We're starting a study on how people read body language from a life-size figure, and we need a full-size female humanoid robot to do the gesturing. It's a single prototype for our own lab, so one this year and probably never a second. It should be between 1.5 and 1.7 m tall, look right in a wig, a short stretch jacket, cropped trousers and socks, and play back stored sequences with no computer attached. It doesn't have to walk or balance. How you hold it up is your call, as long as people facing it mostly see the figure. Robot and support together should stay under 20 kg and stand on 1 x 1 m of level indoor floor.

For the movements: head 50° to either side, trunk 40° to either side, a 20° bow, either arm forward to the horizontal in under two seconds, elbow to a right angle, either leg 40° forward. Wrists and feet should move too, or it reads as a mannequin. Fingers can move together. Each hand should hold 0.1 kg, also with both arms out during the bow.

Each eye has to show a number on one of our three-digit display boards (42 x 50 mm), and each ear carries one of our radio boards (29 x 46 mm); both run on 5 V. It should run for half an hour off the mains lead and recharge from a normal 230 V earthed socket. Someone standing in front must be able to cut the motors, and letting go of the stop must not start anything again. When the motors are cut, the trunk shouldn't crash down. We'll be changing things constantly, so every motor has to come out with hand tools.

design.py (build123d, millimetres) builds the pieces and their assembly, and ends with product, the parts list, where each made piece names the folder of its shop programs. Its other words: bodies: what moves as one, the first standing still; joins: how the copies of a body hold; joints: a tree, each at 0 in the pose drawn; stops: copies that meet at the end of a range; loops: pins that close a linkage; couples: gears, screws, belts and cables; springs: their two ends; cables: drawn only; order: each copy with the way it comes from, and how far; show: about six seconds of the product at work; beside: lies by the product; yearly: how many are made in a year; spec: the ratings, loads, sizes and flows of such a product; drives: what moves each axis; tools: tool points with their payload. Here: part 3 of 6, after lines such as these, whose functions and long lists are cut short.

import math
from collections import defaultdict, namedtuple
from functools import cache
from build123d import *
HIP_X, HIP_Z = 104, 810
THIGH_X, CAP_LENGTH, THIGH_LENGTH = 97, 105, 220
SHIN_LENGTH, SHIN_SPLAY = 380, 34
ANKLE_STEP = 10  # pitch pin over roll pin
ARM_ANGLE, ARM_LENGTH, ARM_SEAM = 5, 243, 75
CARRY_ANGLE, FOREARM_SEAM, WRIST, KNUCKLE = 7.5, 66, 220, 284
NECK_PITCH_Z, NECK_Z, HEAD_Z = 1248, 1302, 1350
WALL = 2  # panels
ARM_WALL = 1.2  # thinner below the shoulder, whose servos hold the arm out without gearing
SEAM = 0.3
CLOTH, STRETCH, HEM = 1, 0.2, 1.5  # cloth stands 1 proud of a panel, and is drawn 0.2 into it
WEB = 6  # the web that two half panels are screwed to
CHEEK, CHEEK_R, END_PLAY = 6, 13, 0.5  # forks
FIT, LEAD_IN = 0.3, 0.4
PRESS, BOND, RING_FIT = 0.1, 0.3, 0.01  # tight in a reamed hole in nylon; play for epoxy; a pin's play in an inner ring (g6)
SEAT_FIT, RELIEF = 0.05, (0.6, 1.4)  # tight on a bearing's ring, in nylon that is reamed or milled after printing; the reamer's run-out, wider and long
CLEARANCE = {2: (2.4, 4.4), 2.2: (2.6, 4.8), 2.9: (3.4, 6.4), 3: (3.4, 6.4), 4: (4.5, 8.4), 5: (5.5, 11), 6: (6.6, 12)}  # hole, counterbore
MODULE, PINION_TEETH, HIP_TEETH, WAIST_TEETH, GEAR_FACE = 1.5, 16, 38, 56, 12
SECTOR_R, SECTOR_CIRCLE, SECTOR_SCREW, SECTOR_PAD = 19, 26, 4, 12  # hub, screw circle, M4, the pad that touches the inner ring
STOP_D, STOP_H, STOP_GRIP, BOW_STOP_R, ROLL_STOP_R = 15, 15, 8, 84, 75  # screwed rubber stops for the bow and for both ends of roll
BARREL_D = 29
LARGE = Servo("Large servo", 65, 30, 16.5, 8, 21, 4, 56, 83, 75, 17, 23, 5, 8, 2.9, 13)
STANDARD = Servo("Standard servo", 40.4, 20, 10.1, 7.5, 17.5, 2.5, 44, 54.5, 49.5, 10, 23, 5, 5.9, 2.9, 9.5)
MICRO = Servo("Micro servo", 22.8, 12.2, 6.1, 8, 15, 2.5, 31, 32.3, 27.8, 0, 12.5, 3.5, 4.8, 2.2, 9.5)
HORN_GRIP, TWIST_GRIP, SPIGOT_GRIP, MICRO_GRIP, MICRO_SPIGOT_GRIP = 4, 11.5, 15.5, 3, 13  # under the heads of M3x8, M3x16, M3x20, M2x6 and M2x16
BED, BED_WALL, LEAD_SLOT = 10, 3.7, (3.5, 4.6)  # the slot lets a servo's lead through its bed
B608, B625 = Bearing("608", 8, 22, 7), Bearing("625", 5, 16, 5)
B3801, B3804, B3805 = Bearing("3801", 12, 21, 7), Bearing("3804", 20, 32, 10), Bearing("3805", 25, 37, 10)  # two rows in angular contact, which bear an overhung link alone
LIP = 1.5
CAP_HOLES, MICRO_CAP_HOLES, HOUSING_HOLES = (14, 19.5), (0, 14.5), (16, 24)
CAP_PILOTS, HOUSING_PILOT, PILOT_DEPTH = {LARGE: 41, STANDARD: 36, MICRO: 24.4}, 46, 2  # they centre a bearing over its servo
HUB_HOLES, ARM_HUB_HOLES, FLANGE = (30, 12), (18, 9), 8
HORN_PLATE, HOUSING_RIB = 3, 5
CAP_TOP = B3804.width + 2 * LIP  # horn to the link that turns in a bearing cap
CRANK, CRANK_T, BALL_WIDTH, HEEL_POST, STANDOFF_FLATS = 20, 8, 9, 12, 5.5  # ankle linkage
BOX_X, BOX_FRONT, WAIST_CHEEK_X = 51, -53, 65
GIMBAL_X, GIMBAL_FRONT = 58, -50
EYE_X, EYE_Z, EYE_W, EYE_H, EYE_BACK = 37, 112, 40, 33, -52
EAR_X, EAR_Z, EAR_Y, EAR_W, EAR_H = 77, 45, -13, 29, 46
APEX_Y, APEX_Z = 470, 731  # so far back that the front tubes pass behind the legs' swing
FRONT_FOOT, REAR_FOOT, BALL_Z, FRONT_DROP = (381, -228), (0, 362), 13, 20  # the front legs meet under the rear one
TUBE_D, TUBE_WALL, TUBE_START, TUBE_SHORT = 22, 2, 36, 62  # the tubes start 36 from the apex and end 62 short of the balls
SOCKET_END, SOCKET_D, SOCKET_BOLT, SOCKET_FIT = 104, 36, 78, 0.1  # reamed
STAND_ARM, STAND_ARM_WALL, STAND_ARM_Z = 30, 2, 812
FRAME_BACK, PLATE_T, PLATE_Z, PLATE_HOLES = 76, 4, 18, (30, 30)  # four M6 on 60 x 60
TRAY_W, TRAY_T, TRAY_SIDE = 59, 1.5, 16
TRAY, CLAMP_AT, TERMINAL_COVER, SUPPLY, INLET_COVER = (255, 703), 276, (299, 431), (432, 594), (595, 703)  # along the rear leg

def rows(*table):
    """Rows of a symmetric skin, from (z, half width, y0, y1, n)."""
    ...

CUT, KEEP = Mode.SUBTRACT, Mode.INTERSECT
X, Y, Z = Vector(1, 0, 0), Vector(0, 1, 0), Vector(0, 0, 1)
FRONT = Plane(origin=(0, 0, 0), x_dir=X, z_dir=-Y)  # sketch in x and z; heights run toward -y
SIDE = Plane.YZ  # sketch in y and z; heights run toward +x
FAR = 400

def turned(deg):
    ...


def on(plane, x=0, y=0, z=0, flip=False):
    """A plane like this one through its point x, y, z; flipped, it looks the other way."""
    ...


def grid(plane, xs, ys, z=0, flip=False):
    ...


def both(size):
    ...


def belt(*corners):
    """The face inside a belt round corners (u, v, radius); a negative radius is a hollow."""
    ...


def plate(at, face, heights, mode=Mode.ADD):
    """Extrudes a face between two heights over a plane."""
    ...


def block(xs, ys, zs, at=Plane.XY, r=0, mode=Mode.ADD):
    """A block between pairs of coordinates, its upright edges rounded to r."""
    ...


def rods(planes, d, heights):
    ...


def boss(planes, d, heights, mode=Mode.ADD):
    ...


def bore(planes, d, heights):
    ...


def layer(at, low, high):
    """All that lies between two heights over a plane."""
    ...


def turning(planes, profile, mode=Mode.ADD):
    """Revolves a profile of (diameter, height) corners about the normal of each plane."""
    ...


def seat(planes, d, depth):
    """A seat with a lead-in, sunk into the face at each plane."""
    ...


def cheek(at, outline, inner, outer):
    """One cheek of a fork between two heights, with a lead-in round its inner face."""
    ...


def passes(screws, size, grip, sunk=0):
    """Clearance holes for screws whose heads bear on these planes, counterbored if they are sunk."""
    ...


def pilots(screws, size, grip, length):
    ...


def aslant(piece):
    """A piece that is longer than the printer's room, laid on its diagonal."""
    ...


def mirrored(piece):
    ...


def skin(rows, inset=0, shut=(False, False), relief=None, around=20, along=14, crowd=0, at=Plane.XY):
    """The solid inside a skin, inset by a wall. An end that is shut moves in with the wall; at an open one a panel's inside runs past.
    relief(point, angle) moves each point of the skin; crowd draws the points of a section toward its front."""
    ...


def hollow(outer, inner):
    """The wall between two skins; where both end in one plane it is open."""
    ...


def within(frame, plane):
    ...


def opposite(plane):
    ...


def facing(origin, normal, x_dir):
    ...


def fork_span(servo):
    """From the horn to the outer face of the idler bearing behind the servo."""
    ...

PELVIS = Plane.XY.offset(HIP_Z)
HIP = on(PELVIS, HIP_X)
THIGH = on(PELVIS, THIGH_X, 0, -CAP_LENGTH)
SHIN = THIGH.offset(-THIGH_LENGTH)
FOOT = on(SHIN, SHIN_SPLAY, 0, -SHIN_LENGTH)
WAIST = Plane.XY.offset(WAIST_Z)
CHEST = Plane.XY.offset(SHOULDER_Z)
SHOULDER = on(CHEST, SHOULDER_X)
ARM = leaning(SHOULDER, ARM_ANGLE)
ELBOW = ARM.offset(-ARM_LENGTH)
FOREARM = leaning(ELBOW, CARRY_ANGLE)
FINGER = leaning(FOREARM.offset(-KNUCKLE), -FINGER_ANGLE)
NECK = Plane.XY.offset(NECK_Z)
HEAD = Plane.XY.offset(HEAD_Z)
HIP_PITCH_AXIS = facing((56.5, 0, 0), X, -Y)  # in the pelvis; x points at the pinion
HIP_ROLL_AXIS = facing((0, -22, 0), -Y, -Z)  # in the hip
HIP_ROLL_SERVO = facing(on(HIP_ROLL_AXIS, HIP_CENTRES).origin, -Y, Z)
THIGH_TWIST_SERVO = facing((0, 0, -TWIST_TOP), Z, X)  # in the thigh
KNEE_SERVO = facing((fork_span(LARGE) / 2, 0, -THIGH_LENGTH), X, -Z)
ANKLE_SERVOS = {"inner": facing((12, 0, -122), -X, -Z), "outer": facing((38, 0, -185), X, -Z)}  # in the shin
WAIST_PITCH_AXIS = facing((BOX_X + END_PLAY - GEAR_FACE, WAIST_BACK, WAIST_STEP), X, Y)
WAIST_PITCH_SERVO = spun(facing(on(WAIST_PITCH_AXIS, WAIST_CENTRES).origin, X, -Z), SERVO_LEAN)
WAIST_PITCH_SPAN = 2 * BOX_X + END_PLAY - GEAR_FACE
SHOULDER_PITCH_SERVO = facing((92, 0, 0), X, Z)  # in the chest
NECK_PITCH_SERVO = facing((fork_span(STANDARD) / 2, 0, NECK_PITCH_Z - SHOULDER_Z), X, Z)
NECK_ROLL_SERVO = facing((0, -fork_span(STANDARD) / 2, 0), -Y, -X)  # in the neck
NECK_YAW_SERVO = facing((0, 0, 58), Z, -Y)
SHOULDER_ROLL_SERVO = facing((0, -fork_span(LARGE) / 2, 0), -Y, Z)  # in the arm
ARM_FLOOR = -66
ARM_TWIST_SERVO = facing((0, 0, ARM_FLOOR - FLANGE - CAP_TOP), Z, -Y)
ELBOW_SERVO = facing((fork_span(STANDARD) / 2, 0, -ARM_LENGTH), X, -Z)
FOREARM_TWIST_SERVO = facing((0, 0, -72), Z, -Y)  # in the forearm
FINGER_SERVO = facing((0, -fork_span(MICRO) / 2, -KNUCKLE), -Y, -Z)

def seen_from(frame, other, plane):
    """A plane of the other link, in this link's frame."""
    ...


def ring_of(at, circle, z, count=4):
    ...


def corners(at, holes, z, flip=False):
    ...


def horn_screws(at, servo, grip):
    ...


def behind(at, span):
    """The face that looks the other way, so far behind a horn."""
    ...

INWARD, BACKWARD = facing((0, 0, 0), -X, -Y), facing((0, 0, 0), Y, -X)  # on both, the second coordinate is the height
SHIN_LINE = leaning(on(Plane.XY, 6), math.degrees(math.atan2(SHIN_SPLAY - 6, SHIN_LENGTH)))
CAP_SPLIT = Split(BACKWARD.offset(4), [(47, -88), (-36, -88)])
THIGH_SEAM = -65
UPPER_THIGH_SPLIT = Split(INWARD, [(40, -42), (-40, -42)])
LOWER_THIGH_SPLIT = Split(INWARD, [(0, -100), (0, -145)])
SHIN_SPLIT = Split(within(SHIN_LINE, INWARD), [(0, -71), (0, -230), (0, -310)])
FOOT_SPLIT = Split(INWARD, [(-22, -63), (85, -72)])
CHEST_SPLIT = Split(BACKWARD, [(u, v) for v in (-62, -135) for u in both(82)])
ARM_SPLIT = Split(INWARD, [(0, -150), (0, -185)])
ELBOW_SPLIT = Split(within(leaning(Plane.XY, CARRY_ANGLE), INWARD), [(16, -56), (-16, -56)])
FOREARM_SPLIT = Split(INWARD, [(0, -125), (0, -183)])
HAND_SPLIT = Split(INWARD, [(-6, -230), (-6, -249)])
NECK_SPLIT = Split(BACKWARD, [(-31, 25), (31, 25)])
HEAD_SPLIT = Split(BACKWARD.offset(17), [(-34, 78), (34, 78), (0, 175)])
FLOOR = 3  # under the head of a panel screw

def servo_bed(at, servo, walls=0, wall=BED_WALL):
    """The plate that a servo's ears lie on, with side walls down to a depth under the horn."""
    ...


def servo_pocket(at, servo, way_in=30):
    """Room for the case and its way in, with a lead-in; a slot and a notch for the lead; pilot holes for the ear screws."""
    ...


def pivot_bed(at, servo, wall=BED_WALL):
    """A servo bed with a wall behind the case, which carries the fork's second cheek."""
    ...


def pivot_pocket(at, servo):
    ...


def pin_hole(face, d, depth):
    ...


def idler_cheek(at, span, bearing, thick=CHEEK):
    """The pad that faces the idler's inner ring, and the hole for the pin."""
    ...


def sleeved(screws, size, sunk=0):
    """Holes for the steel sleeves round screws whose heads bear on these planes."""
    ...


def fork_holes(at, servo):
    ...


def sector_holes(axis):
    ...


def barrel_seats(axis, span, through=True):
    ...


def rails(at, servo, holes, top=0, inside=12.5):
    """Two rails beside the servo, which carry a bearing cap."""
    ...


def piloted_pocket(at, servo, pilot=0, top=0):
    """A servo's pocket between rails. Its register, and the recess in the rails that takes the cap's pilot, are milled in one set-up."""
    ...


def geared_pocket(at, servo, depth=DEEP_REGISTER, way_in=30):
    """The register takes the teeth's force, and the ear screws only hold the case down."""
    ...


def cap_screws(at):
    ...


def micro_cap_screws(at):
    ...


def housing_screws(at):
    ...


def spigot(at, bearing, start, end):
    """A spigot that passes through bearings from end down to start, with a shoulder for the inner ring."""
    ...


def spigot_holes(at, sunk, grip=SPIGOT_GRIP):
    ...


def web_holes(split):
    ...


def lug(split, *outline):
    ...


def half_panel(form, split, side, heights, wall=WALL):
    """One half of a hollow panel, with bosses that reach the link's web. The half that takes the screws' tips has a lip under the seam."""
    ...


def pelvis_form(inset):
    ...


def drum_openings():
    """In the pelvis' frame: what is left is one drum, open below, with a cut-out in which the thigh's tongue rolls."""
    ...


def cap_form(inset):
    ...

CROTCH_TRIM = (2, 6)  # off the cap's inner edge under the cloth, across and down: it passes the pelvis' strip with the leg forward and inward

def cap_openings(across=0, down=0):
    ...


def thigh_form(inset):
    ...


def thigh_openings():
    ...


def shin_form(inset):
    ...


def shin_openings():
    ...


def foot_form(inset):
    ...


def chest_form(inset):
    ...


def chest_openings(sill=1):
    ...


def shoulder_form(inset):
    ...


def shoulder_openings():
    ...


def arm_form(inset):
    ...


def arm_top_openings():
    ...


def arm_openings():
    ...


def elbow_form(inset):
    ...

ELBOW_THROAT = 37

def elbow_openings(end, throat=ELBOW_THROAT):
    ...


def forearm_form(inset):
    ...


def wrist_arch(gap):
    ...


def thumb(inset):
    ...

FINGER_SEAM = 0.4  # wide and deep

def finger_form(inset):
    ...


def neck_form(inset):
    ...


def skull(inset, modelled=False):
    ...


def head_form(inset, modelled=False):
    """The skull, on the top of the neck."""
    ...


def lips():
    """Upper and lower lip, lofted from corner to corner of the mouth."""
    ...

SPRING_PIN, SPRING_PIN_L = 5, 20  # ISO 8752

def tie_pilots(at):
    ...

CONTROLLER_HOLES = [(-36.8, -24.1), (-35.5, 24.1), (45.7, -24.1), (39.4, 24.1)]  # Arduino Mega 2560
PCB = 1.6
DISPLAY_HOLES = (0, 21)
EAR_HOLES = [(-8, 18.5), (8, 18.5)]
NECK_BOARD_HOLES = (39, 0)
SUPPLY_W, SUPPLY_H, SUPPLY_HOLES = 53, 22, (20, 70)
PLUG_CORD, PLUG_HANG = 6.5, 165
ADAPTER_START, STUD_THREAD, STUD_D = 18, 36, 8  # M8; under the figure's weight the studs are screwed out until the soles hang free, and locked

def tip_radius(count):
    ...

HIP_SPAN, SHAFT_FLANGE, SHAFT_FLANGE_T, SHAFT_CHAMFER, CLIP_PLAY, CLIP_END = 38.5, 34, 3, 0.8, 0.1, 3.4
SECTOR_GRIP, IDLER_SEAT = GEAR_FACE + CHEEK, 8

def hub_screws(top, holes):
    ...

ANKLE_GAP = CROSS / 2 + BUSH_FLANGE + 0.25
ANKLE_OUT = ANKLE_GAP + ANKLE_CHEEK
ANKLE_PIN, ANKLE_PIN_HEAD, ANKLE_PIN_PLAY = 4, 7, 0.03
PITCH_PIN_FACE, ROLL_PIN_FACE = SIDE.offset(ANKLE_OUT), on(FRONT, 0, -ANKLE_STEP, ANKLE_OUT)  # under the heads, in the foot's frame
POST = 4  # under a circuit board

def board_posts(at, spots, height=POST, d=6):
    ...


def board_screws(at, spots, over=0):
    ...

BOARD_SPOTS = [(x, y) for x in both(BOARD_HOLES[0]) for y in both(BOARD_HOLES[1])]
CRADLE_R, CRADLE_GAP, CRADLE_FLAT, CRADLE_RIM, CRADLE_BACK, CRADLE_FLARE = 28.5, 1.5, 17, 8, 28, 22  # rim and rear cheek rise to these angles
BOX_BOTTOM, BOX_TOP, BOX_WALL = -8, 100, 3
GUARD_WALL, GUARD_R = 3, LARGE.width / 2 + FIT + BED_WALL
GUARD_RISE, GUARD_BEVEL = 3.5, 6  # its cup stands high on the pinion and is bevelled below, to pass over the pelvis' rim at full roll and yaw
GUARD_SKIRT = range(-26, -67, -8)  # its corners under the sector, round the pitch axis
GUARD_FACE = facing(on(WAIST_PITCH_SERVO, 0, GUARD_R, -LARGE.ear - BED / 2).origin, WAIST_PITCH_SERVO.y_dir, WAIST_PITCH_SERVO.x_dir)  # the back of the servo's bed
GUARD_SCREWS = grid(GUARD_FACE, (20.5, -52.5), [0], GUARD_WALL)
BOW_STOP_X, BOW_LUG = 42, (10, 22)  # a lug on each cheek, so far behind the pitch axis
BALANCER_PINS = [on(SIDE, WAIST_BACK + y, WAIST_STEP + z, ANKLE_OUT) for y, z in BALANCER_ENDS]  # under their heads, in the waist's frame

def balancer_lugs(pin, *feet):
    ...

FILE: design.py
def make_gear_guard():  # keeps fingers out of the waist's pitch gears, and from between the sector and its buffer
    at, outside, start, inside = WAIST_PITCH_AXIS, GUARD_R + GUARD_WALL, 37, GEAR_FACE + END_PLAY
    skirt = lambda r: [(r * c, r * s) for c, s in map(turned, GUARD_SKIRT)]
    near, far = skirt(tip_radius(WAIST_TEETH) + 1.5), skirt(tip_radius(WAIST_TEETH) + 1.5 + GUARD_WALL)
    u, v, _ = at.to_local_coords(on(WAIST_PITCH_SERVO, -GUARD_RISE).origin)
    low, under, face = (40, -22), outside - GUARD_RISE, inside + WALL
    with BuildPart() as guard:
        plate(at, belt((u, v, outside), low, (start, 31)), (0.7 - LARGE.top, inside))
        plate(at, belt((u, v, GUARD_R), (low[0] - 1, low[1] + GUARD_WALL), (start - 1, 28)), (-LARGE.top, inside), CUT)
        plate(at, Face(Wire.make_polygon(near + far[::-1])), (CRADLE_R + CRADLE_GAP + BOX_WALL + 1 - at.origin.X, inside))
        plate(at, belt((u, v, outside), low, (21, -25), (21, -17), (27, -7), (33, 31), (start, 31)), (inside, face))
        plate(at, belt((21, -17), *far, skirt(27)[-1]), (inside, face))
        plate(within(WAIST_PITCH_SERVO, FRONT), belt((under - GUARD_WALL - GUARD_BEVEL, face), (under - 1, face), (under - 1, face - GUARD_BEVEL - WALL)), both(10))
        plate(within(WAIST_PITCH_SERVO, FRONT), belt((under - GUARD_BEVEL, face), (under + 1, face), (under + 1, face - GUARD_BEVEL - 1)), (8, -outside), CUT)
        plate(GUARD_FACE, belt((20.5, 0, 5), (-52.5, 0, 5), (-8, -29), (8, -29)), (0, GUARD_WALL))
        passes(GUARD_SCREWS, 2.9, GUARD_WALL)
    return guard.part


# ---------------------------------------------------------------- chest

CHEST_PITCH_AXIS = seen_from(CHEST, WAIST, WAIST_PITCH_AXIS)
CHEEK_FACES = {1: CHEST_PITCH_AXIS.offset(SECTOR_GRIP), -1: behind(CHEST_PITCH_AXIS, WAIST_PITCH_SPAN + END_PLAY + IDLER_SEAT)}  # under the flanges of the two pins
IDLER_SCREWS = ring_of(CHEEK_FACES[-1], SECTOR_CIRCLE, SHAFT_FLANGE_T)
CHEST_SIDE, CHEST_DEPTH, CHEST_WALL, CHEST_FLOOR = 74, 24, 4, -50  # its top is a box between the shoulders, with the neck's base in it
CHEEK_GRIP = CHEST_SIDE - WAIST_CHEEK_X
CHEEK_SCREWS = grid(SIDE, both(14), (-156, -176), CHEST_SIDE - 4)
CHEEK_PINS = grid(SIDE, both(14), [-166], CHEST_SIDE)  # these carry the waist's torque; the screws only clamp
BASE_SCREWS = [facing((x, side * CHEST_DEPTH, CHEST_FLOOR + 6), Y * side, X) for side in both(1) for x in (-20, 2)]
ARM_BOARD, ARM_TIE = facing((0, -WEB / 2 - POST, -82), -Y, X), facing((52, -CHEST_DEPTH, -34), -Y, -Z)
CONTROLLER = facing((36, 46, -62), Y, -Z)  # upright, so that a USB plug goes in from the neck's opening


def make_chest_frame():
    inside, under = CHEST_DEPTH - CHEST_WALL, CHEST_FLOOR - 5
    with BuildPart() as frame:
        block(both(WAIST_CHEEK_X + 1), both(CHEST_DEPTH), (under, 5))
        block(both(WAIST_CHEEK_X + 1), both(inside), (CHEST_FLOOR, 5), mode=CUT)
        for side, mirror_of in ((1, lambda p: p), (-1, opposite)):
            block(both(CHEST_DEPTH), (27, -184), (side * WAIST_CHEEK_X, side * CHEST_SIDE), SIDE, 6)
            servo_bed(mirror_of(SHOULDER_PITCH_SERVO), LARGE, wall=CHEST_DEPTH - LARGE.width / 2 - FIT)
            rails(mirror_of(SHOULDER_PITCH_SERVO), LARGE, CAP_HOLES, inside=LARGE.width / 2 + FIT)
            for v in (-62, -135):
                lug(CHEST_SPLIT, (side * 82, v, 6), (side * 72, v, 6))
        block(both(WAIST_CHEEK_X + 1), both(WEB / 2), (under + 1, -147))
        board_posts(ARM_BOARD, BOARD_SPOTS)
        for spot, foot in zip(CONTROLLER_HOLES, (CHEST_DEPTH, CHEST_DEPTH, WEB / 2, WEB / 2)):
            board_posts(CONTROLLER, [spot], CONTROLLER.origin.Y - foot, 6.5)
        openings = [(-40, 2, -92, -64), (-56, -8, -138, -112), (22, 50, -138, -116), (20, 40, -92, -64), (52, 62, -94, -62), (-62, -52, -94, -62)]  # for lightness, and for leads
        for x0, x1, z0, z1 in openings:
            block((x0, x1), (z0, z1), both(WEB), FRONT, 4, CUT)
        for side, mirror_of in ((1, lambda p: p), (-1, opposite)):
            block((side * 33, side * 46), (-18, -3), (CHEST_FLOOR + 2, under), r=3, mode=CUT)  # leads pass the floor here
            for y in both(13):
                plate(SIDE, belt((y, -74, 6), (y, -124, 6)), (side * WAIST_CHEEK_X, side * CHEST_SIDE), CUT)
            piloted_pocket(mirror_of(SHOULDER_PITCH_SERVO), LARGE)
        block((12, 24), (-18, -3), (CHEST_FLOOR, under), r=3, mode=CUT)
        balancer_lugs(seen_from(CHEST, WAIST, BALANCER_PINS[1]), (CHEST_DEPTH, under + 12), (inside, under + 1), (WEB / 2 + 3, under + 1))
        pilots(cap_screws(SHOULDER_PITCH_SERVO) + cap_screws(opposite(SHOULDER_PITCH_SERVO)), 2.9, 5.5, 13)
        passes(CHEEK_SCREWS + [opposite(p) for p in CHEEK_SCREWS], 2.9, CHEEK_GRIP, 4)
        seat(CHEEK_PINS, SPRING_PIN, CHEEK_GRIP)
        passes(BASE_SCREWS, 2.9, CHEST_WALL)
        pilots(board_screws(ARM_BOARD, BOARD_SPOTS) + board_screws(CONTROLLER, CONTROLLER_HOLES), 2.2, PCB, 9.5)
        tie_pilots(ARM_TIE)
        web_holes(CHEST_SPLIT)
    return frame.part


def make_neck_base():  # it lifts out of the chest with the whole neck on it
    with BuildPart() as base:
        pivot_bed(NECK_PITCH_SERVO, STANDARD)
        for side in both(1):
            block((-25.5, 8), (side * 10.3, side * 14), (-10, CHEST_FLOOR))
            block((-25.5, 8), (side * 10.3, side * (CHEST_DEPTH - CHEST_WALL - 0.1)), (CHEST_FLOOR + 12, CHEST_FLOOR), r=1)
        pivot_pocket(NECK_PITCH_SERVO, STANDARD)
        pilots(BASE_SCREWS, 2.9, CHEST_WALL, 13)
    return base.part


def waist_cheek(side):
    pivot = CHEST_PITCH_AXIS.origin
    with BuildPart() as side_plate:
        plate(SIDE, belt((pivot.Y, pivot.Z, 25), (25, -205, 6), (18, -154, 6), (-18, -154, 6), (-18, -205, 6)), (side * (BOX_X + END_PLAY), side * WAIST_CHEEK_X))
        plate(SIDE, belt((pivot.Y, pivot.Z + 36, 10), (4, -204, 10)), (side * (WAIST_CHEEK_X - 7), side * WAIST_CHEEK_X), CUT)
        bore(CHEEK_FACES[side], SHAFT_FLANGE + 1, (0, FAR))
        block([pivot.Y + y for y in BOW_LUG], [pivot.Z + BOW_STOP_R + z for z in both(STOP_D / 2 + 1)], (side * (BOW_STOP_X - STOP_D / 2), side * (BOX_X + 1)), SIDE, 1)
        pilots([p if side > 0 else opposite(p) for p in CHEEK_SCREWS], 2.9, CHEEK_GRIP - 4, 13)
        if side > 0:
            sector_holes(CHEST_PITCH_AXIS)
            seat([p.offset(-CHEEK_GRIP) for p in CHEEK_PINS], SPRING_PIN, WAIST_CHEEK_X - BOX_X)
        else:
            idler_cheek(CHEST_PITCH_AXIS, WAIST_PITCH_SPAN, B608, IDLER_SEAT)
            pilots(IDLER_SCREWS, 2.9, SHAFT_FLANGE_T, 10)
    return side_plate.part


def make_waist_drive_cheek():
    return waist_cheek(1)


def make_waist_idler_cheek():
    return waist_cheek(-1)


def chest_panel(side):
    with BuildPart() as panel:
        half_panel(chest_form, CHEST_SPLIT, side, (-207, FAR))
        chest_openings()
    return panel.part


def make_chest_panel():
    return chest_panel(-1)


def make_back_panel():
    return chest_panel(1)


# ---------------------------------------------------------------- neck and head

NECK_BOARD = facing((0, GIMBAL_FRONT, 21), -Y, X)
NECK_BOARD_SPOTS = [(x, 0) for x in both(NECK_BOARD_HOLES[0])]


def make_neck_frame():  # in the chest's frame
    roll, span = seen_from(CHEST, NECK, NECK_ROLL_SERVO), fork_span(STANDARD)
    floor, rise = (25, 29), roll.origin.Z - 26
    with BuildPart() as frame:
        block(both(GIMBAL_X), (GIMBAL_FRONT + 2, 38), floor, r=2)
        block(both(GIMBAL_X - 2), (GIMBAL_FRONT + 2, GIMBAL_FRONT + 7), (6, 43))
        block(both(GIMBAL_X - 2), (GIMBAL_FRONT - 4, GIMBAL_FRONT + 6), (39, 43))
        for side in both(1):
            plate(SIDE, belt((GIMBAL_FRONT - 2, floor[0]), (38, floor[0]), (28, 80, 7), (GIMBAL_FRONT - 2, 44)), (side * 51, side * GIMBAL_X))
        for heights in ((0, CHEEK), (-span - END_PLAY, -span - END_PLAY - CHEEK)):
            cheek(NECK_PITCH_SERVO, belt((0, 0, CHEEK_R), (28, -18), (28, 18)), *heights)
            cheek(roll, belt((0, 0, CHEEK_R), (-CHEEK_R, rise), (CHEEK_R, rise)), *heights)
        board_posts(NECK_BOARD, NECK_BOARD_SPOTS, 2)
        block(both(16), (-42, -34), floor, r=3, mode=CUT)  # leads of the head
        block((34, 48), (-40, 30), floor, r=4, mode=CUT)
        block((-34, -48), (-40, 30), floor, r=4, mode=CUT)
        fork_holes(NECK_PITCH_SERVO, STANDARD)
        fork_holes(roll, STANDARD)
        pilots(board_screws(NECK_BOARD, NECK_BOARD_SPOTS), 2.2, PCB, 9.5)
    return frame.part

def make_neck_core():
    with BuildPart() as core:
        pivot_bed(NECK_ROLL_SERVO, STANDARD, 3)
        servo_bed(NECK_YAW_SERVO, STANDARD)
        rails(NECK_YAW_SERVO, STANDARD, CAP_HOLES)
        for side in both(1):
            block((side * 10.3, side * 23.5), (-8, 18.5), (11, 34))
            lug(NECK_SPLIT, (side * 31, 25, 5), (side * 20, 25, 5))
        boss(Plane.XY, 80, both(FAR), KEEP)
        pivot_pocket(NECK_ROLL_SERVO, STANDARD)
        piloted_pocket(NECK_YAW_SERVO, STANDARD)
        pilots(cap_screws(NECK_YAW_SERVO), 2.9, 5.5, 13)
        web_holes(NECK_SPLIT)
    return core.part


def neck_sleeve(side):
    with BuildPart() as sleeve:
        half_panel(neck_form, NECK_SPLIT, side, (-12, HEAD_Z - NECK_Z - END_PLAY))
        if side < 0:  # the small raised tab
            add(hollow(neck_form(-0.6), neck_form(WALL / 2)) & Solid.make_box(15, 50, 15, Plane((8, -50, 28))))
    return sleeve.part


def make_neck_sleeve_front():
    return neck_sleeve(-1)


def make_neck_sleeve_rear():
    return neck_sleeve(1)


def make_head_frame():
    horn = seen_from(HEAD, NECK, NECK_YAW_SERVO)
    base = horn.origin.Z + CAP_TOP
    with BuildPart() as frame:
        spigot(horn, B3804, 0, B3804.width)
        block(both(20), (-16, 22), (base, base + FLANGE), r=6)
        lug(HEAD_SPLIT, (-18, base + 3, 2), (18, base + 3, 2), (34, 78, 7), (0, 175, 7), (-34, 78, 7))
        plate(HEAD_SPLIT.plane, belt((0, 58, 6), (18, 82, 6), (0, 135, 5), (-18, 82, 6)), both(WEB), CUT)
        for x in both(16):
            plate(SIDE, belt((-10, base + 4), (15, base + 4), (15, base + 40)), (x - 2, x + 2))
        spigot_holes(horn, FLANGE)
        web_holes(HEAD_SPLIT)
    return frame.part


EYES = [facing((x, EYE_BACK + PCB, EYE_Z), -Y, X) for x in both(EYE_X)]
EYE_SCREWS = [p for eye in EYES for p in corners(eye, DISPLAY_HOLES, 0, True)]
EARS = [facing((x, EAR_Y, EAR_Z), -Y, X) for x in both(EAR_X)]


def make_face():
    with BuildPart() as face:
        half_panel(lambda inset: head_form(inset, not inset), HEAD_SPLIT, -1, (END_PLAY, FAR))
        for eye in EYES:
            add(skull(WALL / 2) & Solid.make_box(EYE_W + 6, 50, 60, on(eye, -EYE_W / 2 - 3, -25, PCB)))
        for ear, side in zip(EARS, both(1)):  # the lobes that the ear modules hang on
            add(Solid.make_box(44, 8, 8, on(ear, -22 - 9 * side, 14.5, -8)) - skull(WALL / 2))
            pilots(board_screws(ear, EAR_HOLES), 2.2, PCB, 9.5)
            bore(on(SIDE, EAR_Y + 12, EAR_Z + 6), 6.5, (side * 44, side * EAR_X))  # its lead
        add(lips())
        for eye in EYES:
            w, h = EYE_W / 2, EYE_H / 2
            plate(eye, belt((3 - w, 3 - h, 3), (w - 3, 3 - h, 3), (w - 9, h - 9, 9), (9 - w, h - 9, 9)), (PCB, FAR), CUT)
            block(both(w + 1.5), both(25.5), (PCB, -10), eye, 9, CUT)
        bore([facing((x, -97, 73), Vector(0, -1, -1.4), X) for x in both(6.5)], 4.6, (-4, 8))  # nostrils
        pilots(EYE_SCREWS, 2.2, PCB, 6.5)
    return face.part


def make_skull():
    with BuildPart() as rear:
        half_panel(head_form, HEAD_SPLIT, 1, (END_PLAY, FAR))
    return rear.part


# ---------------------------------------------------------------- leg

YOKE_PITCH_AXIS = seen_from(HIP, PELVIS, HIP_PITCH_AXIS)
DRUM_SCREWS = grid(SIDE, both(20), [54], 81 + FLOOR - HIP_X)
DRUM_SEAM = (-8, 0.6)  # the short level seam between the middle strip and the thigh's tongue: height and width


@cache
def make_hip_yoke_left():
    inner = YOKE_PITCH_AXIS.origin.X + GEAR_FACE
    front, back = GEAR_FACE + CHEEK, -LARGE.bottom - END_PLAY - CHEEK
    ends = (on(HIP_ROLL_AXIS, z=front).origin.Y, on(HIP_ROLL_AXIS, z=back).origin.Y)
    with BuildPart() as yoke:
        plate(SIDE, belt((ends[0], -19), (ends[1], -19), (ends[1], 34), (20, 54, 6), (-20, 54, 6), (ends[0], 34)), (inner, inner + CHEEK))
        for heights in ((GEAR_FACE, front), (back + CHEEK, back)):
            cheek(FRONT, belt((0, 0, SECTOR_R - 1), (inner + 1, 34), (inner + 1, -19)), *(-on(HIP_ROLL_AXIS, z=h).origin.Y for h in heights))
        boss(DRUM_SCREWS, 10, (-FLOOR, -FLOOR - 8))
        plate(SIDE, belt((-12, 40, 6), (12, 40, 6)), (inner, inner + CHEEK), CUT)  # the leg's leads come off the hood here
        sector_holes(YOKE_PITCH_AXIS)
        sector_holes(HIP_ROLL_AXIS)
        idler_cheek(HIP_ROLL_AXIS, LARGE.bottom, B608)
        pilots(DRUM_SCREWS, 2.9, FLOOR, 13)
    return yoke.part


def make_hip_yoke_right():
    return mirrored(make_hip_yoke_left())


@cache
def make_hip_drum_left():  # in the pelvis' frame
    screws = [seen_from(PELVIS, HIP, p) for p in DRUM_SCREWS]
    with BuildPart() as drum:
        add(pelvis_form(0))
        add(pelvis_form(WALL).cut(*rods(screws, 10, (-FLOOR, FAR))), mode=CUT)
        drum_openings()
        add(Solid.make_box(HIP_X, FAR, DRUM_SEAM[1], Plane((0, -FAR, DRUM_SEAM[0]))) - pelvis_form(DRUM_SEAM[1]), mode=CUT)  # a groove
        passes(screws, 2.9, FLOOR, FAR)
    return drum.part


def make_hip_drum_right():
    return mirrored(make_hip_drum_left())


THIGH_HUB_SCREWS = hub_screws(seen_from(HIP, THIGH, Plane.XY), HUB_HOLES)


@cache
def make_thigh_core_left():
    floor = CHEEK - CAP_LENGTH
    with BuildPart() as core:
        servo_bed(HIP_ROLL_SERVO, LARGE, 41)
        boss(HIP_ROLL_AXIS, BARREL_D, (-END_PLAY, -LARGE.bottom))
        plate(HIP_ROLL_AXIS, belt((0, 0, BARREL_D / 2), (24, -19), (24, 19)), (-LARGE.ear, -LARGE.bottom))
        block((-52, 41), (-20, 34), (-CAP_LENGTH, floor), r=8)
        for side in both(1):
            block((side * 15.3, side * 19), (-1, 34), (floor, -80))
        lug(CAP_SPLIT, (52, floor - 1), (47, -88, 5), (18, -66), (18, floor - 1))
        lug(CAP_SPLIT, (-18, floor - 1), (-18, -70), (-36, -88, 5), (-41, floor - 1))
        geared_pocket(HIP_ROLL_SERVO, LARGE)
        barrel_seats(HIP_ROLL_AXIS, LARGE.bottom)
        passes(THIGH_HUB_SCREWS, 2.9, CHEEK, 4)
        web_holes(CAP_SPLIT)
    return core.part


def make_thigh_core_right():
    return mirrored(make_thigh_core_left())


def thigh_cap(side):
    with BuildPart() as cap:
        half_panel(cap_form, CAP_SPLIT, side, (END_PLAY - CAP_LENGTH, FAR))
        cap_openings(*CROTCH_TRIM)
    return cap.part


@cache
def make_thigh_cap_front_left():
    return thigh_cap(-1)


def make_thigh_cap_front_right():
    return mirrored(make_thigh_cap_front_left())


@cache
def make_thigh_cap_rear_left():
    return thigh_cap(1)


def make_thigh_cap_rear_right():
    return mirrored(make_thigh_cap_rear_left())


@cache
def make_thigh_link_left():
    bed = THIGH_TWIST_SERVO.origin.Z - STANDARD.ear
    with BuildPart() as link:
        servo_bed(THIGH_TWIST_SERVO, STANDARD)
        block(both(22), both(29), (bed, bed - BED), r=4)
        rails(THIGH_TWIST_SERVO, STANDARD, (HOUSING_HOLES[0], HOUSING_HOLES[1] + 1), HORN_PLATE, 18)
        for side in both(1):
            lug(UPPER_THIGH_SPLIT, (side * 27, bed - BED), (side * 40, -42, 5), (side * 27, -36))
            plate(FRONT, belt((-22, bed - 1), (-24, -180), (11.5, -180), (22, bed - 1)), (side * 15.3, side * 19))
        block(both(WEB / 2), both(16), (-80, -163))
        block((-22, 18), both(16), (-78, -82))
        pivot_bed(KNEE_SERVO, LARGE)
        piloted_pocket(THIGH_TWIST_SERVO, STANDARD, HOUSING_PILOT, HORN_PLATE)
        pivot_pocket(KNEE_SERVO, LARGE)
        pilots(housing_screws(THIGH_TWIST_SERVO), 2.9, 5, 13)
        web_holes(UPPER_THIGH_SPLIT)
        web_holes(LOWER_THIGH_SPLIT)
    return link.part


def make_thigh_link_right():
    return mirrored(make_thigh_link_left())


def thigh_panel(split, side, heights):
    with BuildPart() as panel:
        half_panel(thigh_form, split, side, heights)
        thigh_openings()
    return panel.part


@cache
def make_thigh_upper_inner_panel_left():
    return thigh_panel(UPPER_THIGH_SPLIT, 1, (THIGH_SEAM + SEAM, -HEM))


def make_thigh_upper_inner_panel_right():
    return mirrored(make_thigh_upper_inner_panel_left())


@cache
def make_thigh_upper_outer_panel_left():
    return thigh_panel(UPPER_THIGH_SPLIT, -1, (THIGH_SEAM + SEAM, -HEM))


def make_thigh_upper_outer_panel_right():
    return mirrored(make_thigh_upper_outer_panel_left())


@cache
def make_thigh_lower_inner_panel_left():
    return thigh_panel(LOWER_THIGH_SPLIT, 1, (-FAR, THIGH_SEAM - SEAM))


def make_thigh_lower_inner_panel_right():
    return mirrored(make_thigh_lower_inner_panel_left())


@cache
def make_thigh_lower_outer_panel_left():
    return thigh_panel(LOWER_THIGH_SPLIT, -1, (-FAR, THIGH_SEAM - SEAM))


def make_thigh_lower_outer_panel_right():
    return mirrored(make_thigh_lower_outer_panel_left())


def fork_cheeks(at, servo, reach, half):
    """Both cheeks of a fork on a servo whose long end points away from it."""
    span = fork_span(servo)
    for heights in ((0, CHEEK), (-span - END_PLAY, -span - END_PLAY - CHEEK)):
        cheek(at, belt((0, 0, CHEEK_R), (reach, -half), (reach, half)), *heights)


@cache
def make_shin_link_left():
    knee, ankle = seen_from(SHIN, THIGH, KNEE_SERVO), seen_from(SHIN, FOOT, Plane.XY)
    with BuildPart() as link:
        fork_cheeks(knee, LARGE, 38, CHEEK_R)
        plate(FRONT, belt((-39, -37), (-32, -54), (-8, -66), (28, -66), (38.5, -54), (38.5, -37), (32.5, -37), (27, -48), (-27, -48), (-33, -37)), both(CHEEK_R))
        plate(FRONT, belt((-2, -52), (-2, -82), (15, -100), (15, -150), (8, -160), (22, -368), (46, -368), (31, -170), (44, -150), (44, -85), (28, -60)), both(13.5))
        for side in both(1):  # pockets leave a web between two flanges
            plate(SIDE, belt((side * 13.5, -280), (side * 7, -368), (side * 20, -368)), both(FAR), CUT)
            plate(within(SHIN_LINE, SIDE), belt((-6, -70, 4.3), (-6, -280, 4.3), (0, -335, 6), (6, -280, 4.3), (6, -70, 4.3)), (side * WEB / 2, side * 40), CUT)
            plate(within(ankle, SIDE), belt((0, 0, 7), (7.5, 24), (-7.5, 24)), (side * ANKLE_GAP, side * ANKLE_OUT))
        block(both(ANKLE_OUT), both(7.5), (11, 24), ankle)
        for at in ANKLE_SERVOS.values():
            servo_bed(at, STANDARD, STANDARD.bottom - 12, 3.2)  # the walls end short of the inner rod's swing
        for at in ANKLE_SERVOS.values():
            servo_pocket(at, STANDARD)
        fork_holes(knee, LARGE)
        pin_hole(within(ankle, PITCH_PIN_FACE), ANKLE_PIN, 2 * ANKLE_OUT)
        web_holes(SHIN_SPLIT)
    return aslant(link.part)


def make_shin_link_right():
    return mirrored(make_shin_link_left())


def shin_shell(side):
    with BuildPart() as shell:
        half_panel(shin_form, SHIN_SPLIT, side, (-SHIN_LENGTH - 6, FAR))
        shin_openings()
    return aslant(shell.part)


@cache
def make_shin_inner_shell_left():
    return shin_shell(1)


def make_shin_inner_shell_right():
    return mirrored(make_shin_inner_shell_left())


@cache
def make_shin_outer_shell_left():
    return shin_shell(-1)


def make_shin_outer_shell_right():
    return mirrored(make_shin_outer_shell_left())


HEEL, HEEL_T = on(SIDE, CRANK), 12
SHOE_TOP = 2


@cache
def make_foot_frame():
    with BuildPart() as frame:
        for side in both(1):
            plate(FRONT, belt((0, -ANKLE_STEP, 6.5), (-6.5, -28), (6.5, -28)), (side * ANKLE_GAP, side * ANKLE_OUT))
        plate(SIDE, belt((-ANKLE_OUT, -20), (-ANKLE_OUT, -30), (22, -30), (CRANK, 0, 5.8), (15.5, -20)), both(HEEL_T / 2))
        with BuildSketch(HEEL):
            RegularPolygon((STANDOFF_FLATS + BOND) / 2, 6, major_radius=False, rotation=30)
        extrude(amount=HEEL_T, both=True, mode=CUT)
        lug(FOOT_SPLIT, (ANKLE_OUT, -27), (-22, -27), (-26, -79, 5), (88, -79, 5), (88, -67, 5))
        plate(INWARD, belt((2, -46, 7), (-4, -67, 7), (46, -67, 7)), both(WEB), CUT)
        pin_hole(ROLL_PIN_FACE, ANKLE_PIN, 2 * ANKLE_OUT)
        web_holes(FOOT_SPLIT)
    return frame.part


def foot_shell(side):
    with BuildPart() as shell:
        half_panel(foot_form, FOOT_SPLIT, side, (-FAR, SHOE_TOP))
    return shell.part


@cache
def make_foot_inner_shell_left():
    return foot_shell(1)


def make_foot_inner_shell_right():
    return mirrored(make_foot_inner_shell_left())


@cache
def make_foot_outer_shell_left():
    return foot_shell(-1)


def make_foot_outer_shell_right():
    return mirrored(make_foot_outer_shell_left())


# ---------------------------------------------------------------- arm

YOKE_HORN = seen_from(SHOULDER, CHEST, SHOULDER_PITCH_SERVO)
YOKE_ROLL = seen_from(SHOULDER, ARM, SHOULDER_ROLL_SERVO)
YOKE_BRIDGE = (YOKE_HORN.origin.X + CAP_TOP, YOKE_HORN.origin.X + CAP_TOP + CHEEK)
YOKE_TOP = 20
SHOULDER_CAP_SCREWS = grid(Plane.XY, [-34.5], both(25), YOKE_TOP + FLOOR)


@cache
def make_shoulder_yoke_left():
    span = fork_span(LARGE)
    ends = (-span / 2 - CHEEK, span / 2 + END_PLAY + CHEEK)
    with BuildPart() as yoke:
        spigot(YOKE_HORN, B3805, 0, B3805.width)
        block(YOKE_BRIDGE, ends, both(YOKE_TOP))
        for ys in ((ends[0] + CHEEK, ends[0]), (ends[1] - CHEEK, ends[1])):
            cheek(FRONT, belt((0, 0, CHEEK_R), (YOKE_BRIDGE[0], YOKE_TOP), (YOKE_BRIDGE[0], -YOKE_TOP)), *(-y for y in ys))
        boss(SHOULDER_CAP_SCREWS, 8, (-FLOOR, -FLOOR - 8))
        sleeved(horn_screws(YOKE_HORN, LARGE, HORN_GRIP), 3, CAP_TOP + CHEEK)
        fork_holes(YOKE_ROLL, LARGE)
        pilots(SHOULDER_CAP_SCREWS, 2.9, FLOOR, 9.5)
    return yoke.part


def make_shoulder_yoke_right():
    return mirrored(make_shoulder_yoke_left())


@cache
def make_shoulder_cap_left():
    with BuildPart() as cap:
        add(shoulder_form(0))
        add(shoulder_form(WALL), mode=CUT)
        shoulder_openings()
        block(both(FAR), both(FAR), (-22, -FAR), mode=CUT)
        add([shoulder_form(WALL / 2) & post for post in rods(SHOULDER_CAP_SCREWS, 10, (-FLOOR, FAR))])
        passes(SHOULDER_CAP_SCREWS, 2.9, FLOOR, FAR)
    return cap.part


def make_shoulder_cap_right():
    return mirrored(make_shoulder_cap_left())


ARM_HUB_SCREWS = hub_screws(ARM_TWIST_SERVO.offset(CAP_TOP + FLANGE), ARM_HUB_HOLES)
HOOD_SCREWS = [facing((side * (19 + FLOOR), -6.5, ARM_FLOOR + 5), X * side, Y) for side in both(1)]


@cache
def make_arm_core():
    with BuildPart() as core:
        pivot_bed(SHOULDER_ROLL_SERVO, LARGE)
        plate(FRONT, belt((0, 0, 27.5), (-19, -FAR), (19, -FAR)), both(FAR), KEEP)
        block(both(19), both(24), (ARM_FLOOR, ARM_FLOOR + CHEEK), r=4)
        for side in both(1):
            block((side * 15.3, side * 19), (-11.5, 20), (ARM_FLOOR, -45))
        block(both(19), (-11.5, -1.5), (ARM_FLOOR, -52))
        pivot_pocket(SHOULDER_ROLL_SERVO, LARGE)
        passes(ARM_HUB_SCREWS, 2.9, CHEEK)
        pilots(HOOD_SCREWS, 2.9, FLOOR, 9.5)
    return core.part


@cache
def make_arm_hood_left():
    with BuildPart() as hood:
        add(arm_form(0))
        add(arm_form(WALL).cut(*rods(HOOD_SCREWS, 10, (-FLOOR, FAR))), mode=CUT)
        block(both(FAR), both(FAR), (END_PLAY - ARM_SEAM, FAR), mode=KEEP)
        arm_top_openings()
        passes(HOOD_SCREWS, 2.9, FLOOR, FAR)
    return hood.part


def make_arm_hood_right():
    return mirrored(make_arm_hood_left())


@cache
def make_upper_arm_link_left():
    with BuildPart() as link:
        servo_bed(ARM_TWIST_SERVO, STANDARD)
        rails(ARM_TWIST_SERVO, STANDARD, CAP_HOLES)
        for side in both(1):
            block((side * 10.3, side * 14), both(14), (-111, -137))
            plate(FRONT, belt((-14, -133), (-18, -212), (8, -212), (14, -133)), (side * 10.3, side * 14))
        block(both(14), both(14), (-132, -137))
        block(both(WEB / 2), both(11), (-133, -206))
        pivot_bed(ELBOW_SERVO, STANDARD)
        piloted_pocket(ARM_TWIST_SERVO, STANDARD)
        pivot_pocket(ELBOW_SERVO, STANDARD)
        pilots(cap_screws(ARM_TWIST_SERVO), 2.9, 5.5, 13)
        web_holes(ARM_SPLIT)
    return link.part


def make_upper_arm_link_right():
    return mirrored(make_upper_arm_link_left())


def upper_arm_shell(side):
    with BuildPart() as shell:
        half_panel(arm_form, ARM_SPLIT, side, (-FAR, -ARM_SEAM - END_PLAY), ARM_WALL)
        arm_openings()
    return shell.part


@cache
def make_upper_arm_inner_shell_left():
    return upper_arm_shell(1)


def make_upper_arm_inner_shell_right():
    return mirrored(make_upper_arm_inner_shell_left())


@cache
def make_upper_arm_outer_shell_left():
    return upper_arm_shell(-1)


def make_upper_arm_outer_shell_right():
    return mirrored(make_upper_arm_outer_shell_left())


@cache
def make_elbow_fork_left():
    elbow, horn = seen_from(ELBOW, ARM, ELBOW_SERVO), seen_from(ELBOW, FOREARM, FOREARM_TWIST_SERVO)
    with BuildPart() as fork:
        fork_cheeks(elbow, STANDARD, 27, 10)
        plate(FRONT, belt((-32, -26), (-30, -39), (-23, -47), (-6, -50), (16, -50), (31.5, -44), (31.5, -26), (25.5, -26), (25.5, -36), (20, -41), (-21, -41), (-26, -37), (-26, -26)), (-10, 7))
        spigot(horn, B3801, 0, B3801.width)
        boss(horn, 18, (B3801.width + 2 * LIP, 28))
        lug(ELBOW_SPLIT, (-16, -56, 4.5), (16, -56, 4.5), (6, -47), (-10, -47))
        bore(horn, 12, (MICRO_SPIGOT_GRIP, FAR / 10))
        passes(horn_screws(horn, MICRO, MICRO_SPIGOT_GRIP), 2, MICRO_SPIGOT_GRIP)
        fork_holes(elbow, STANDARD)
        web_holes(ELBOW_SPLIT)
    return fork.part


def make_elbow_fork_right():
    return mirrored(make_elbow_fork_left())


def elbow_shell(side):
    with BuildPart() as shell:
        half_panel(elbow_form, ELBOW_SPLIT, side, both(FAR), ARM_WALL)
        elbow_openings(FOREARM_SEAM - END_PLAY, ELBOW_THROAT + 1.2)
    return shell.part


@cache
def make_elbow_inner_shell_left():
    return elbow_shell(1)


def make_elbow_inner_shell_right():
    return mirrored(make_elbow_inner_shell_left())


@cache
def make_elbow_outer_shell_left():
    return elbow_shell(-1)


def make_elbow_outer_shell_right():
    return mirrored(make_elbow_outer_shell_left())


@cache
def make_forearm_link():
    with BuildPart() as link:
        servo_bed(FOREARM_TWIST_SERVO, MICRO, 0, 2.5)
        rails(FOREARM_TWIST_SERVO, MICRO, MICRO_CAP_HOLES, inside=8)
        for side in both(1):
            block((side * 6.4, side * 9), both(7), (-92, -108))
            block(both(6), (side * 8, side * 11), (-104, -215))
        block(both(9), both(11), (-104, -108))
        block(both(WEB / 2), (-9, 9), (-105, -216))
        block(both(WEB / 2), (-5, 12), (-215, -263))
        pivot_bed(FINGER_SERVO, MICRO, 2)
        plate(FRONT, belt((0, -KNUCKLE, 11.6), (40, -200), (40, 0), (-40, 0), (-40, -200)), both(FAR), KEEP)
        for zs in ((-138, -170), (-196, -213)):  # windows in the web, for lightness
            plate(SIDE, belt(*((0, z, 5.5) for z in zs)), both(WEB), CUT)
        piloted_pocket(FOREARM_TWIST_SERVO, MICRO)
        pivot_pocket(FINGER_SERVO, MICRO)
        pilots(micro_cap_screws(FOREARM_TWIST_SERVO), 2.2, 4, 9.5)
        web_holes(FOREARM_SPLIT)
        web_holes(HAND_SPLIT)
    return link.part


def forearm_shell(side):
    with BuildPart() as shell:
        half_panel(forearm_form, FOREARM_SPLIT, side, (-FAR, -FOREARM_SEAM - END_PLAY), ARM_WALL)
        plate(FRONT, wrist_arch(2 * SEAM), both(FAR), CUT)
    return shell.part


@cache
def make_forearm_inner_shell_left():
    return forearm_shell(1)


def make_forearm_inner_shell_right():
    return mirrored(make_forearm_inner_shell_left())


@cache
def make_forearm_outer_shell_left():
    return forearm_shell(-1)


def make_forearm_outer_shell_right():
    return mirrored(make_forearm_outer_shell_left())


FINGER_LUG = 4
FINGER_LUGS = ((0, FINGER_LUG), (-fork_span(MICRO) - END_PLAY, -fork_span(MICRO) - END_PLAY - FINGER_LUG))


def hand_shell(side):
    with BuildPart() as shell:
        half_panel(forearm_form, HAND_SPLIT, side, (-KNUCKLE - 7.5 if side > 0 else -FAR, FAR), ARM_WALL)
        plate(FRONT, wrist_arch(0), both(FAR), KEEP)
        if side > 0:
            on_palm = lambda solid, gap: solid.split(HAND_SPLIT.plane.offset(gap)) & Solid.extrude(FRONT.offset(-FAR) * wrist_arch(-gap), Y * -2 * FAR)
            add(on_palm(thumb(0) - forearm_form(ARM_WALL / 2), SEAM))
            add(on_palm(thumb(ARM_WALL), SEAM + WALL), mode=CUT)  # hollow, and open into the hand for the powder
        bore(FINGER_SERVO, 24.4, (0, -fork_span(MICRO)))  # room for the servo's ear
        for low, high in map(sorted, FINGER_LUGS):  # slots for the finger block's lugs
            plate(FINGER_SERVO, belt((0, 0, 8.5), (-2, -17), (20, -17), (20, 9)), (low - 0.8, high + 0.8), CUT)
    return shell.part


@cache
def make_palm_left():
    return hand_shell(1)


def make_palm_right():
    return mirrored(make_palm_left())


@cache
def make_hand_back_left():
    return hand_shell(-1)


def make_hand_back_right():
    return mirrored(make_hand_back_left())


@cache
def make_finger_block_left():
    horn = seen_from(FINGER, FOREARM, FINGER_SERVO)
    with BuildPart() as fingers:
        add(finger_form(0))
        add(layer(SIDE, *both(FINGER_SEAM / 2)) - finger_form(FINGER_SEAM), mode=CUT)  # the seam between back and front, as a groove
        add(finger_form(ARM_WALL), mode=CUT)
        bore(FRONT, 35, both(FAR))
        block(both(FAR), both(FAR), (-13, FAR), mode=CUT)
        for heights in FINGER_LUGS:
            ys = [-on(horn, z=h).origin.Y for h in heights]
            plate(FRONT, belt((0, 0, 7.5), (-6, -24), (6, -24)), ys)
            add(finger_form(ARM_WALL / 2) & Solid.make_box(40, FINGER_LUG, 22, Plane((-20, -max(ys), -41))))
        passes(horn_screws(horn, MICRO, MICRO_GRIP), 2, MICRO_GRIP, FINGER_LUG)
        pin_hole(on(horn, z=FINGER_LUGS[1][1], flip=True), 2 + BOND, FINGER_LUG)
    return fingers.part


def make_finger_block_right():
    return mirrored(make_finger_block_left())


# ---------------------------------------------------------------- stand

APEX = Plane.XY.shift_origin((0, APEX_Y, 0)).offset(APEX_Z)
BALLS = [Vector(FRONT_FOOT[0], FRONT_FOOT[1], BALL_Z), Vector(-FRONT_FOOT[0], FRONT_FOOT[1], BALL_Z), Vector(*REAR_FOOT, BALL_Z)]
TOPS = [APEX.origin - Z * drop for drop in (FRONT_DROP, FRONT_DROP, 0)]
LEGS = [facing(top, ball - top, (ball - top).cross(Z)) for top, ball in zip(TOPS, BALLS)]  # z runs down each leg, x is level
LEG_LENGTHS = [(ball - top).length for top, ball in zip(TOPS, BALLS)]
ARM_END, ARM_SOCKET, HEAD_TOP = APEX_Y + 22, APEX_Y - 34, 878
TRAY_PLANE = facing(APEX.origin + LEGS[2].z_dir.cross(X) * (TUBE_D / 2), LEGS[2].z_dir.cross(X), X)  # y runs up the rear leg, z looks forward
TRAY_BOLTS_AT = (360, 630)
TRAY_BOLTS = [on(TRAY_PLANE, 0, -s, TRAY_T) for s in TRAY_BOLTS_AT]


def cross_bolt(leg):
    return facing(on(leg, 15, 0, SOCKET_BOLT).origin, leg.x_dir, leg.z_dir)


ARM_BOLTS = [facing((25, APEX_Y + y, STAND_ARM_Z), X, Z) for y in (-20, 8)]
BUTTONS = {f"{name} button": facing((x, APEX_Y + y, HEAD_TOP), Z, X) for name, x, y in (("Stop", 0, 12), ("Power", 12, -15), ("Start", -12, -15))}  # beyond the arms' reach
PLUG = facing((33, APEX_Y + 16, APEX_Z - 187), Z, X)
PENDANT_AT = facing((640, -520, 0), Z, X)  # a second stop for the attendant's hand, laid down in front of the figure
LEAD_LINE = facing(LEGS[0].origin, LEGS[0].z_dir, Y - LEGS[0].z_dir * LEGS[0].z_dir.Y)  # its lead is tied along the back of a front tube
LEAD_TIES = (200, 570, 940)
LEAD_END = facing(on(BUTTONS["Stop button"], 0, 12, -39).origin, Y, X)  # where its two cores leave the sheath, inside the head


def local(plane):
    return seen_from(APEX, Plane.XY, plane)


def socket_profile():
    """A tube's socket, reamed after printing, with room for the drill's point within the shoulder that the tube stands on."""
    d, depth, through = TUBE_D + SOCKET_FIT, SOCKET_END - TUBE_START, TUBE_D - 3
    return [(0, 0), (d + 2 * LEAD_IN, 0), (d, -LEAD_IN), (d, RELIEF[1] - depth), (d + RELIEF[0], RELIEF[1] - depth), (d + RELIEF[0], -depth), (through, -depth), (0, -depth - 6)]


def make_stand_head():
    arm, top = STAND_ARM_Z - APEX_Z, HEAD_TOP - APEX_Z
    with BuildPart() as head:
        add(skin(rows((-84, 30, -44, 24, 2.2), (-60, 40, -48, 27, 2.2), (-10, 33, -40, 28, 2.4), (30, 25, -33, 28, 3)), along=10))
        block(both(25), (ARM_SOCKET - APEX_Y, 28), (24, arm + 19), r=6)
        block(both(28), (ARM_SOCKET - APEX_Y, 28), (arm + 18, top), r=6)
        for leg in LEGS:
            boss(local(leg), SOCKET_D, (20, SOCKET_END))
        boss(local(PLUG), 14, (PLUG_HANG - 16, PLUG_HANG))  # the eye that the plug is hung in
        block((18, PLUG.origin.X), (10, 22), (PLUG.origin.Z + PLUG_HANG - 16 - APEX_Z, PLUG.origin.Z + PLUG_HANG - APEX_Z))
        for leg in LEGS:
            turning(local(leg.offset(SOCKET_END)), socket_profile(), CUT)
            passes([local(cross_bolt(leg))], 5, 30, 25)
            bore(local(cross_bolt(leg)), 14, (-30, -55))
        block(both(STAND_ARM / 2 + FIT / 2), (-FAR, ARM_END - APEX_Y), (arm - STAND_ARM / 2 - FIT / 2, arm + STAND_ARM / 2 + FIT / 2), mode=CUT)
        passes([local(p) for p in ARM_BOLTS], 5, 50)
        block(both(24.5), (-27, FAR), (arm + 22, top - 3), r=4, mode=CUT)
        bore([local(at) for at in BUTTONS.values()], 16.2, (0, -3))
        bore(facing((0, ARM_SOCKET - APEX_Y, arm + 28), Y, X), 9, (0, 10))  # the buttons' cable
        bore(local(PLUG), PLUG_CORD - 0.5, (PLUG_HANG - 16, PLUG_HANG))
        bore(local(PLUG), PLUG_CORD + 3, (PLUG_HANG - 16, 0))
        bore(local(PLUG), PLUG_CORD + 3, (PLUG_HANG, PLUG_HANG + 40))
        block((PLUG.origin.X, FAR), (PLUG.origin.Y - APEX_Y - 2, PLUG.origin.Y - APEX_Y + 2), (PLUG.origin.Z + PLUG_HANG - 16 - APEX_Z, 0), mode=CUT)
    return head.part


ARM_TUBE, STAND_ARM_R = ARM_END - FRAME_BACK - PLATE_T, 4
ARM_HOLES = [p.origin.Y - FRAME_BACK - PLATE_T for p in ARM_BOLTS]


def make_stand_arm():  # along y from the plate
    with BuildPart() as arm:
        block(both(STAND_ARM / 2), both(STAND_ARM / 2), (0, -ARM_TUBE), FRONT, STAND_ARM_R)
        block(both(STAND_ARM / 2 - STAND_ARM_WALL), both(STAND_ARM / 2 - STAND_ARM_WALL), (0, -ARM_TUBE), FRONT, STAND_ARM_R - STAND_ARM_WALL, CUT)
        bore([on(SIDE, y) for y in ARM_HOLES], CLEARANCE[5][0], both(STAND_ARM))
    return arm.part


PLATE_SIZE, PLATE_CORNER = (78, 80), 8


def make_stand_plate():
    with BuildPart() as stand_plate:
        with BuildSketch():
            RectangleRounded(*PLATE_SIZE, PLATE_CORNER)
            with GridLocations(2 * PLATE_HOLES[0], 2 * PLATE_HOLES[1], 2, 2):
                Circle(CLEARANCE[6][0] / 2, mode=CUT)
        extrude(amount=PLATE_T)
    return stand_plate.part


def tube_holes(leg):
    """Where a leg's tube is drilled, as (distance from its top, direction)."""
    return [(SOCKET_BOLT - TUBE_START, X)] + [(s - TUBE_START, Y) for s in TRAY_BOLTS_AT if leg == 2]


def tube_length(leg):
    return round(LEG_LENGTHS[leg] - TUBE_START - TUBE_SHORT)


def stand_tube(leg):
    with BuildPart() as tube:
        boss(Plane.XY, TUBE_D, (0, tube_length(leg)))
        bore(Plane.XY, TUBE_D - 2 * TUBE_WALL, (0, tube_length(leg)))
        for z, way in tube_holes(leg):
            bore(facing((0, 0, z), way, Z), CLEARANCE[5][0], both(TUBE_D))
    return tube.part


@cache
def make_front_leg():
    return stand_tube(0)


def make_rear_leg():
    return stand_tube(2)

ADAPTER_D, ADAPTER_BODY, ADAPTER_PLUG = 21, TUBE_SHORT - ADAPTER_START, 25
ADAPTER_SEAT = TUBE_D - 2 * TUBE_WALL - 0.2  # bonded into the tube
ADAPTER_FLATS, ADAPTER_GROOVE = 18, (17, 1)  # a square for the spanner; diameter and width
ADAPTER_CHAMFER, ADAPTER_LEAD = 1, (1.5, 2)
ADAPTER_THREAD, ADAPTER_BORE = 16, 9  # the stud's spare length lies in the bore behind the thread


@cache
def make_foot_adapter():
    end = ADAPTER_BODY + ADAPTER_PLUG
    with BuildPart() as adapter:
        turning(Plane.XY, [(STUD_D, 0), (ADAPTER_D - 2 * ADAPTER_CHAMFER, 0), (ADAPTER_D, ADAPTER_CHAMFER), (ADAPTER_D, ADAPTER_BODY), (ADAPTER_SEAT, ADAPTER_BODY),
                           (ADAPTER_SEAT, end - ADAPTER_LEAD[1]), (ADAPTER_SEAT - ADAPTER_LEAD[0], end),
                           (ADAPTER_BORE, end), (ADAPTER_BORE, ADAPTER_THREAD + 0.3 * (ADAPTER_BORE - STUD_D)), (STUD_D, ADAPTER_THREAD)])
        floor, low, high = ADAPTER_GROOVE[0], ADAPTER_BODY / 2, ADAPTER_BODY / 2 + ADAPTER_GROOVE[1]
        turning(Plane.XY, [(floor, low), (2 * ADAPTER_D, low), (2 * ADAPTER_D, high), (floor, high)], CUT)
        block(both(ADAPTER_FLATS / 2), both(ADAPTER_FLATS / 2), (0, end), mode=KEEP)
    return adapter.part


BEND_R, SHEET_CORNER = TRAY_T, 2
COVER_W, COVER_H = TRAY_W - 2 * TRAY_T - 0.4, 24
COVER_SIDE, COVER_SCREW_Z, COVER_SCREW_END = COVER_H - 3.5, 10, 15
SUPPLY_PLANE = on(TRAY_PLANE, 0, -sum(SUPPLY) / 2, TRAY_T)
CORD_CLAMP_AT = 675  # under the inlet cover
CLAMP_SCREWS = {at: corners(on(Plane.XY, 0, -at), (17, 0), 0, True) for at in (CLAMP_AT, CORD_CLAMP_AT)}
COVER_SCREWS = [INLET_COVER[0] + COVER_SCREW_END, INLET_COVER[1] - COVER_SCREW_END]  # through the sides
COVER_POSTS, COVER_POST = [(-18, -TERMINAL_COVER[0] - s) for s in (19, 106)], COVER_H - 2 * TRAY_T  # under the two screws in the terminal cover's face
EARTH_AT = (17, -634)  # a stud of its own
TRAY_HOLES = ([(*EARTH_AT, CLEARANCE[4][0])] + [(0, -s, CLEARANCE[5][0]) for s in TRAY_BOLTS_AT] + [(p.origin.X, p.origin.Y, 3.4) for screws in CLAMP_SCREWS.values() for p in screws]
              + [(x, y - sum(SUPPLY) / 2, 3.4) for x in both(SUPPLY_HOLES[0]) for y in both(SUPPLY_HOLES[1])] + [(x, y, 3.4) for x, y in COVER_POSTS])
TERMINAL_HOLES = [(x, y + sum(TERMINAL_COVER) / 2, 3.4) for x, y in COVER_POSTS]
TERMINAL_NOTCH = 22  # in the cover's top edge, where the cables go under it
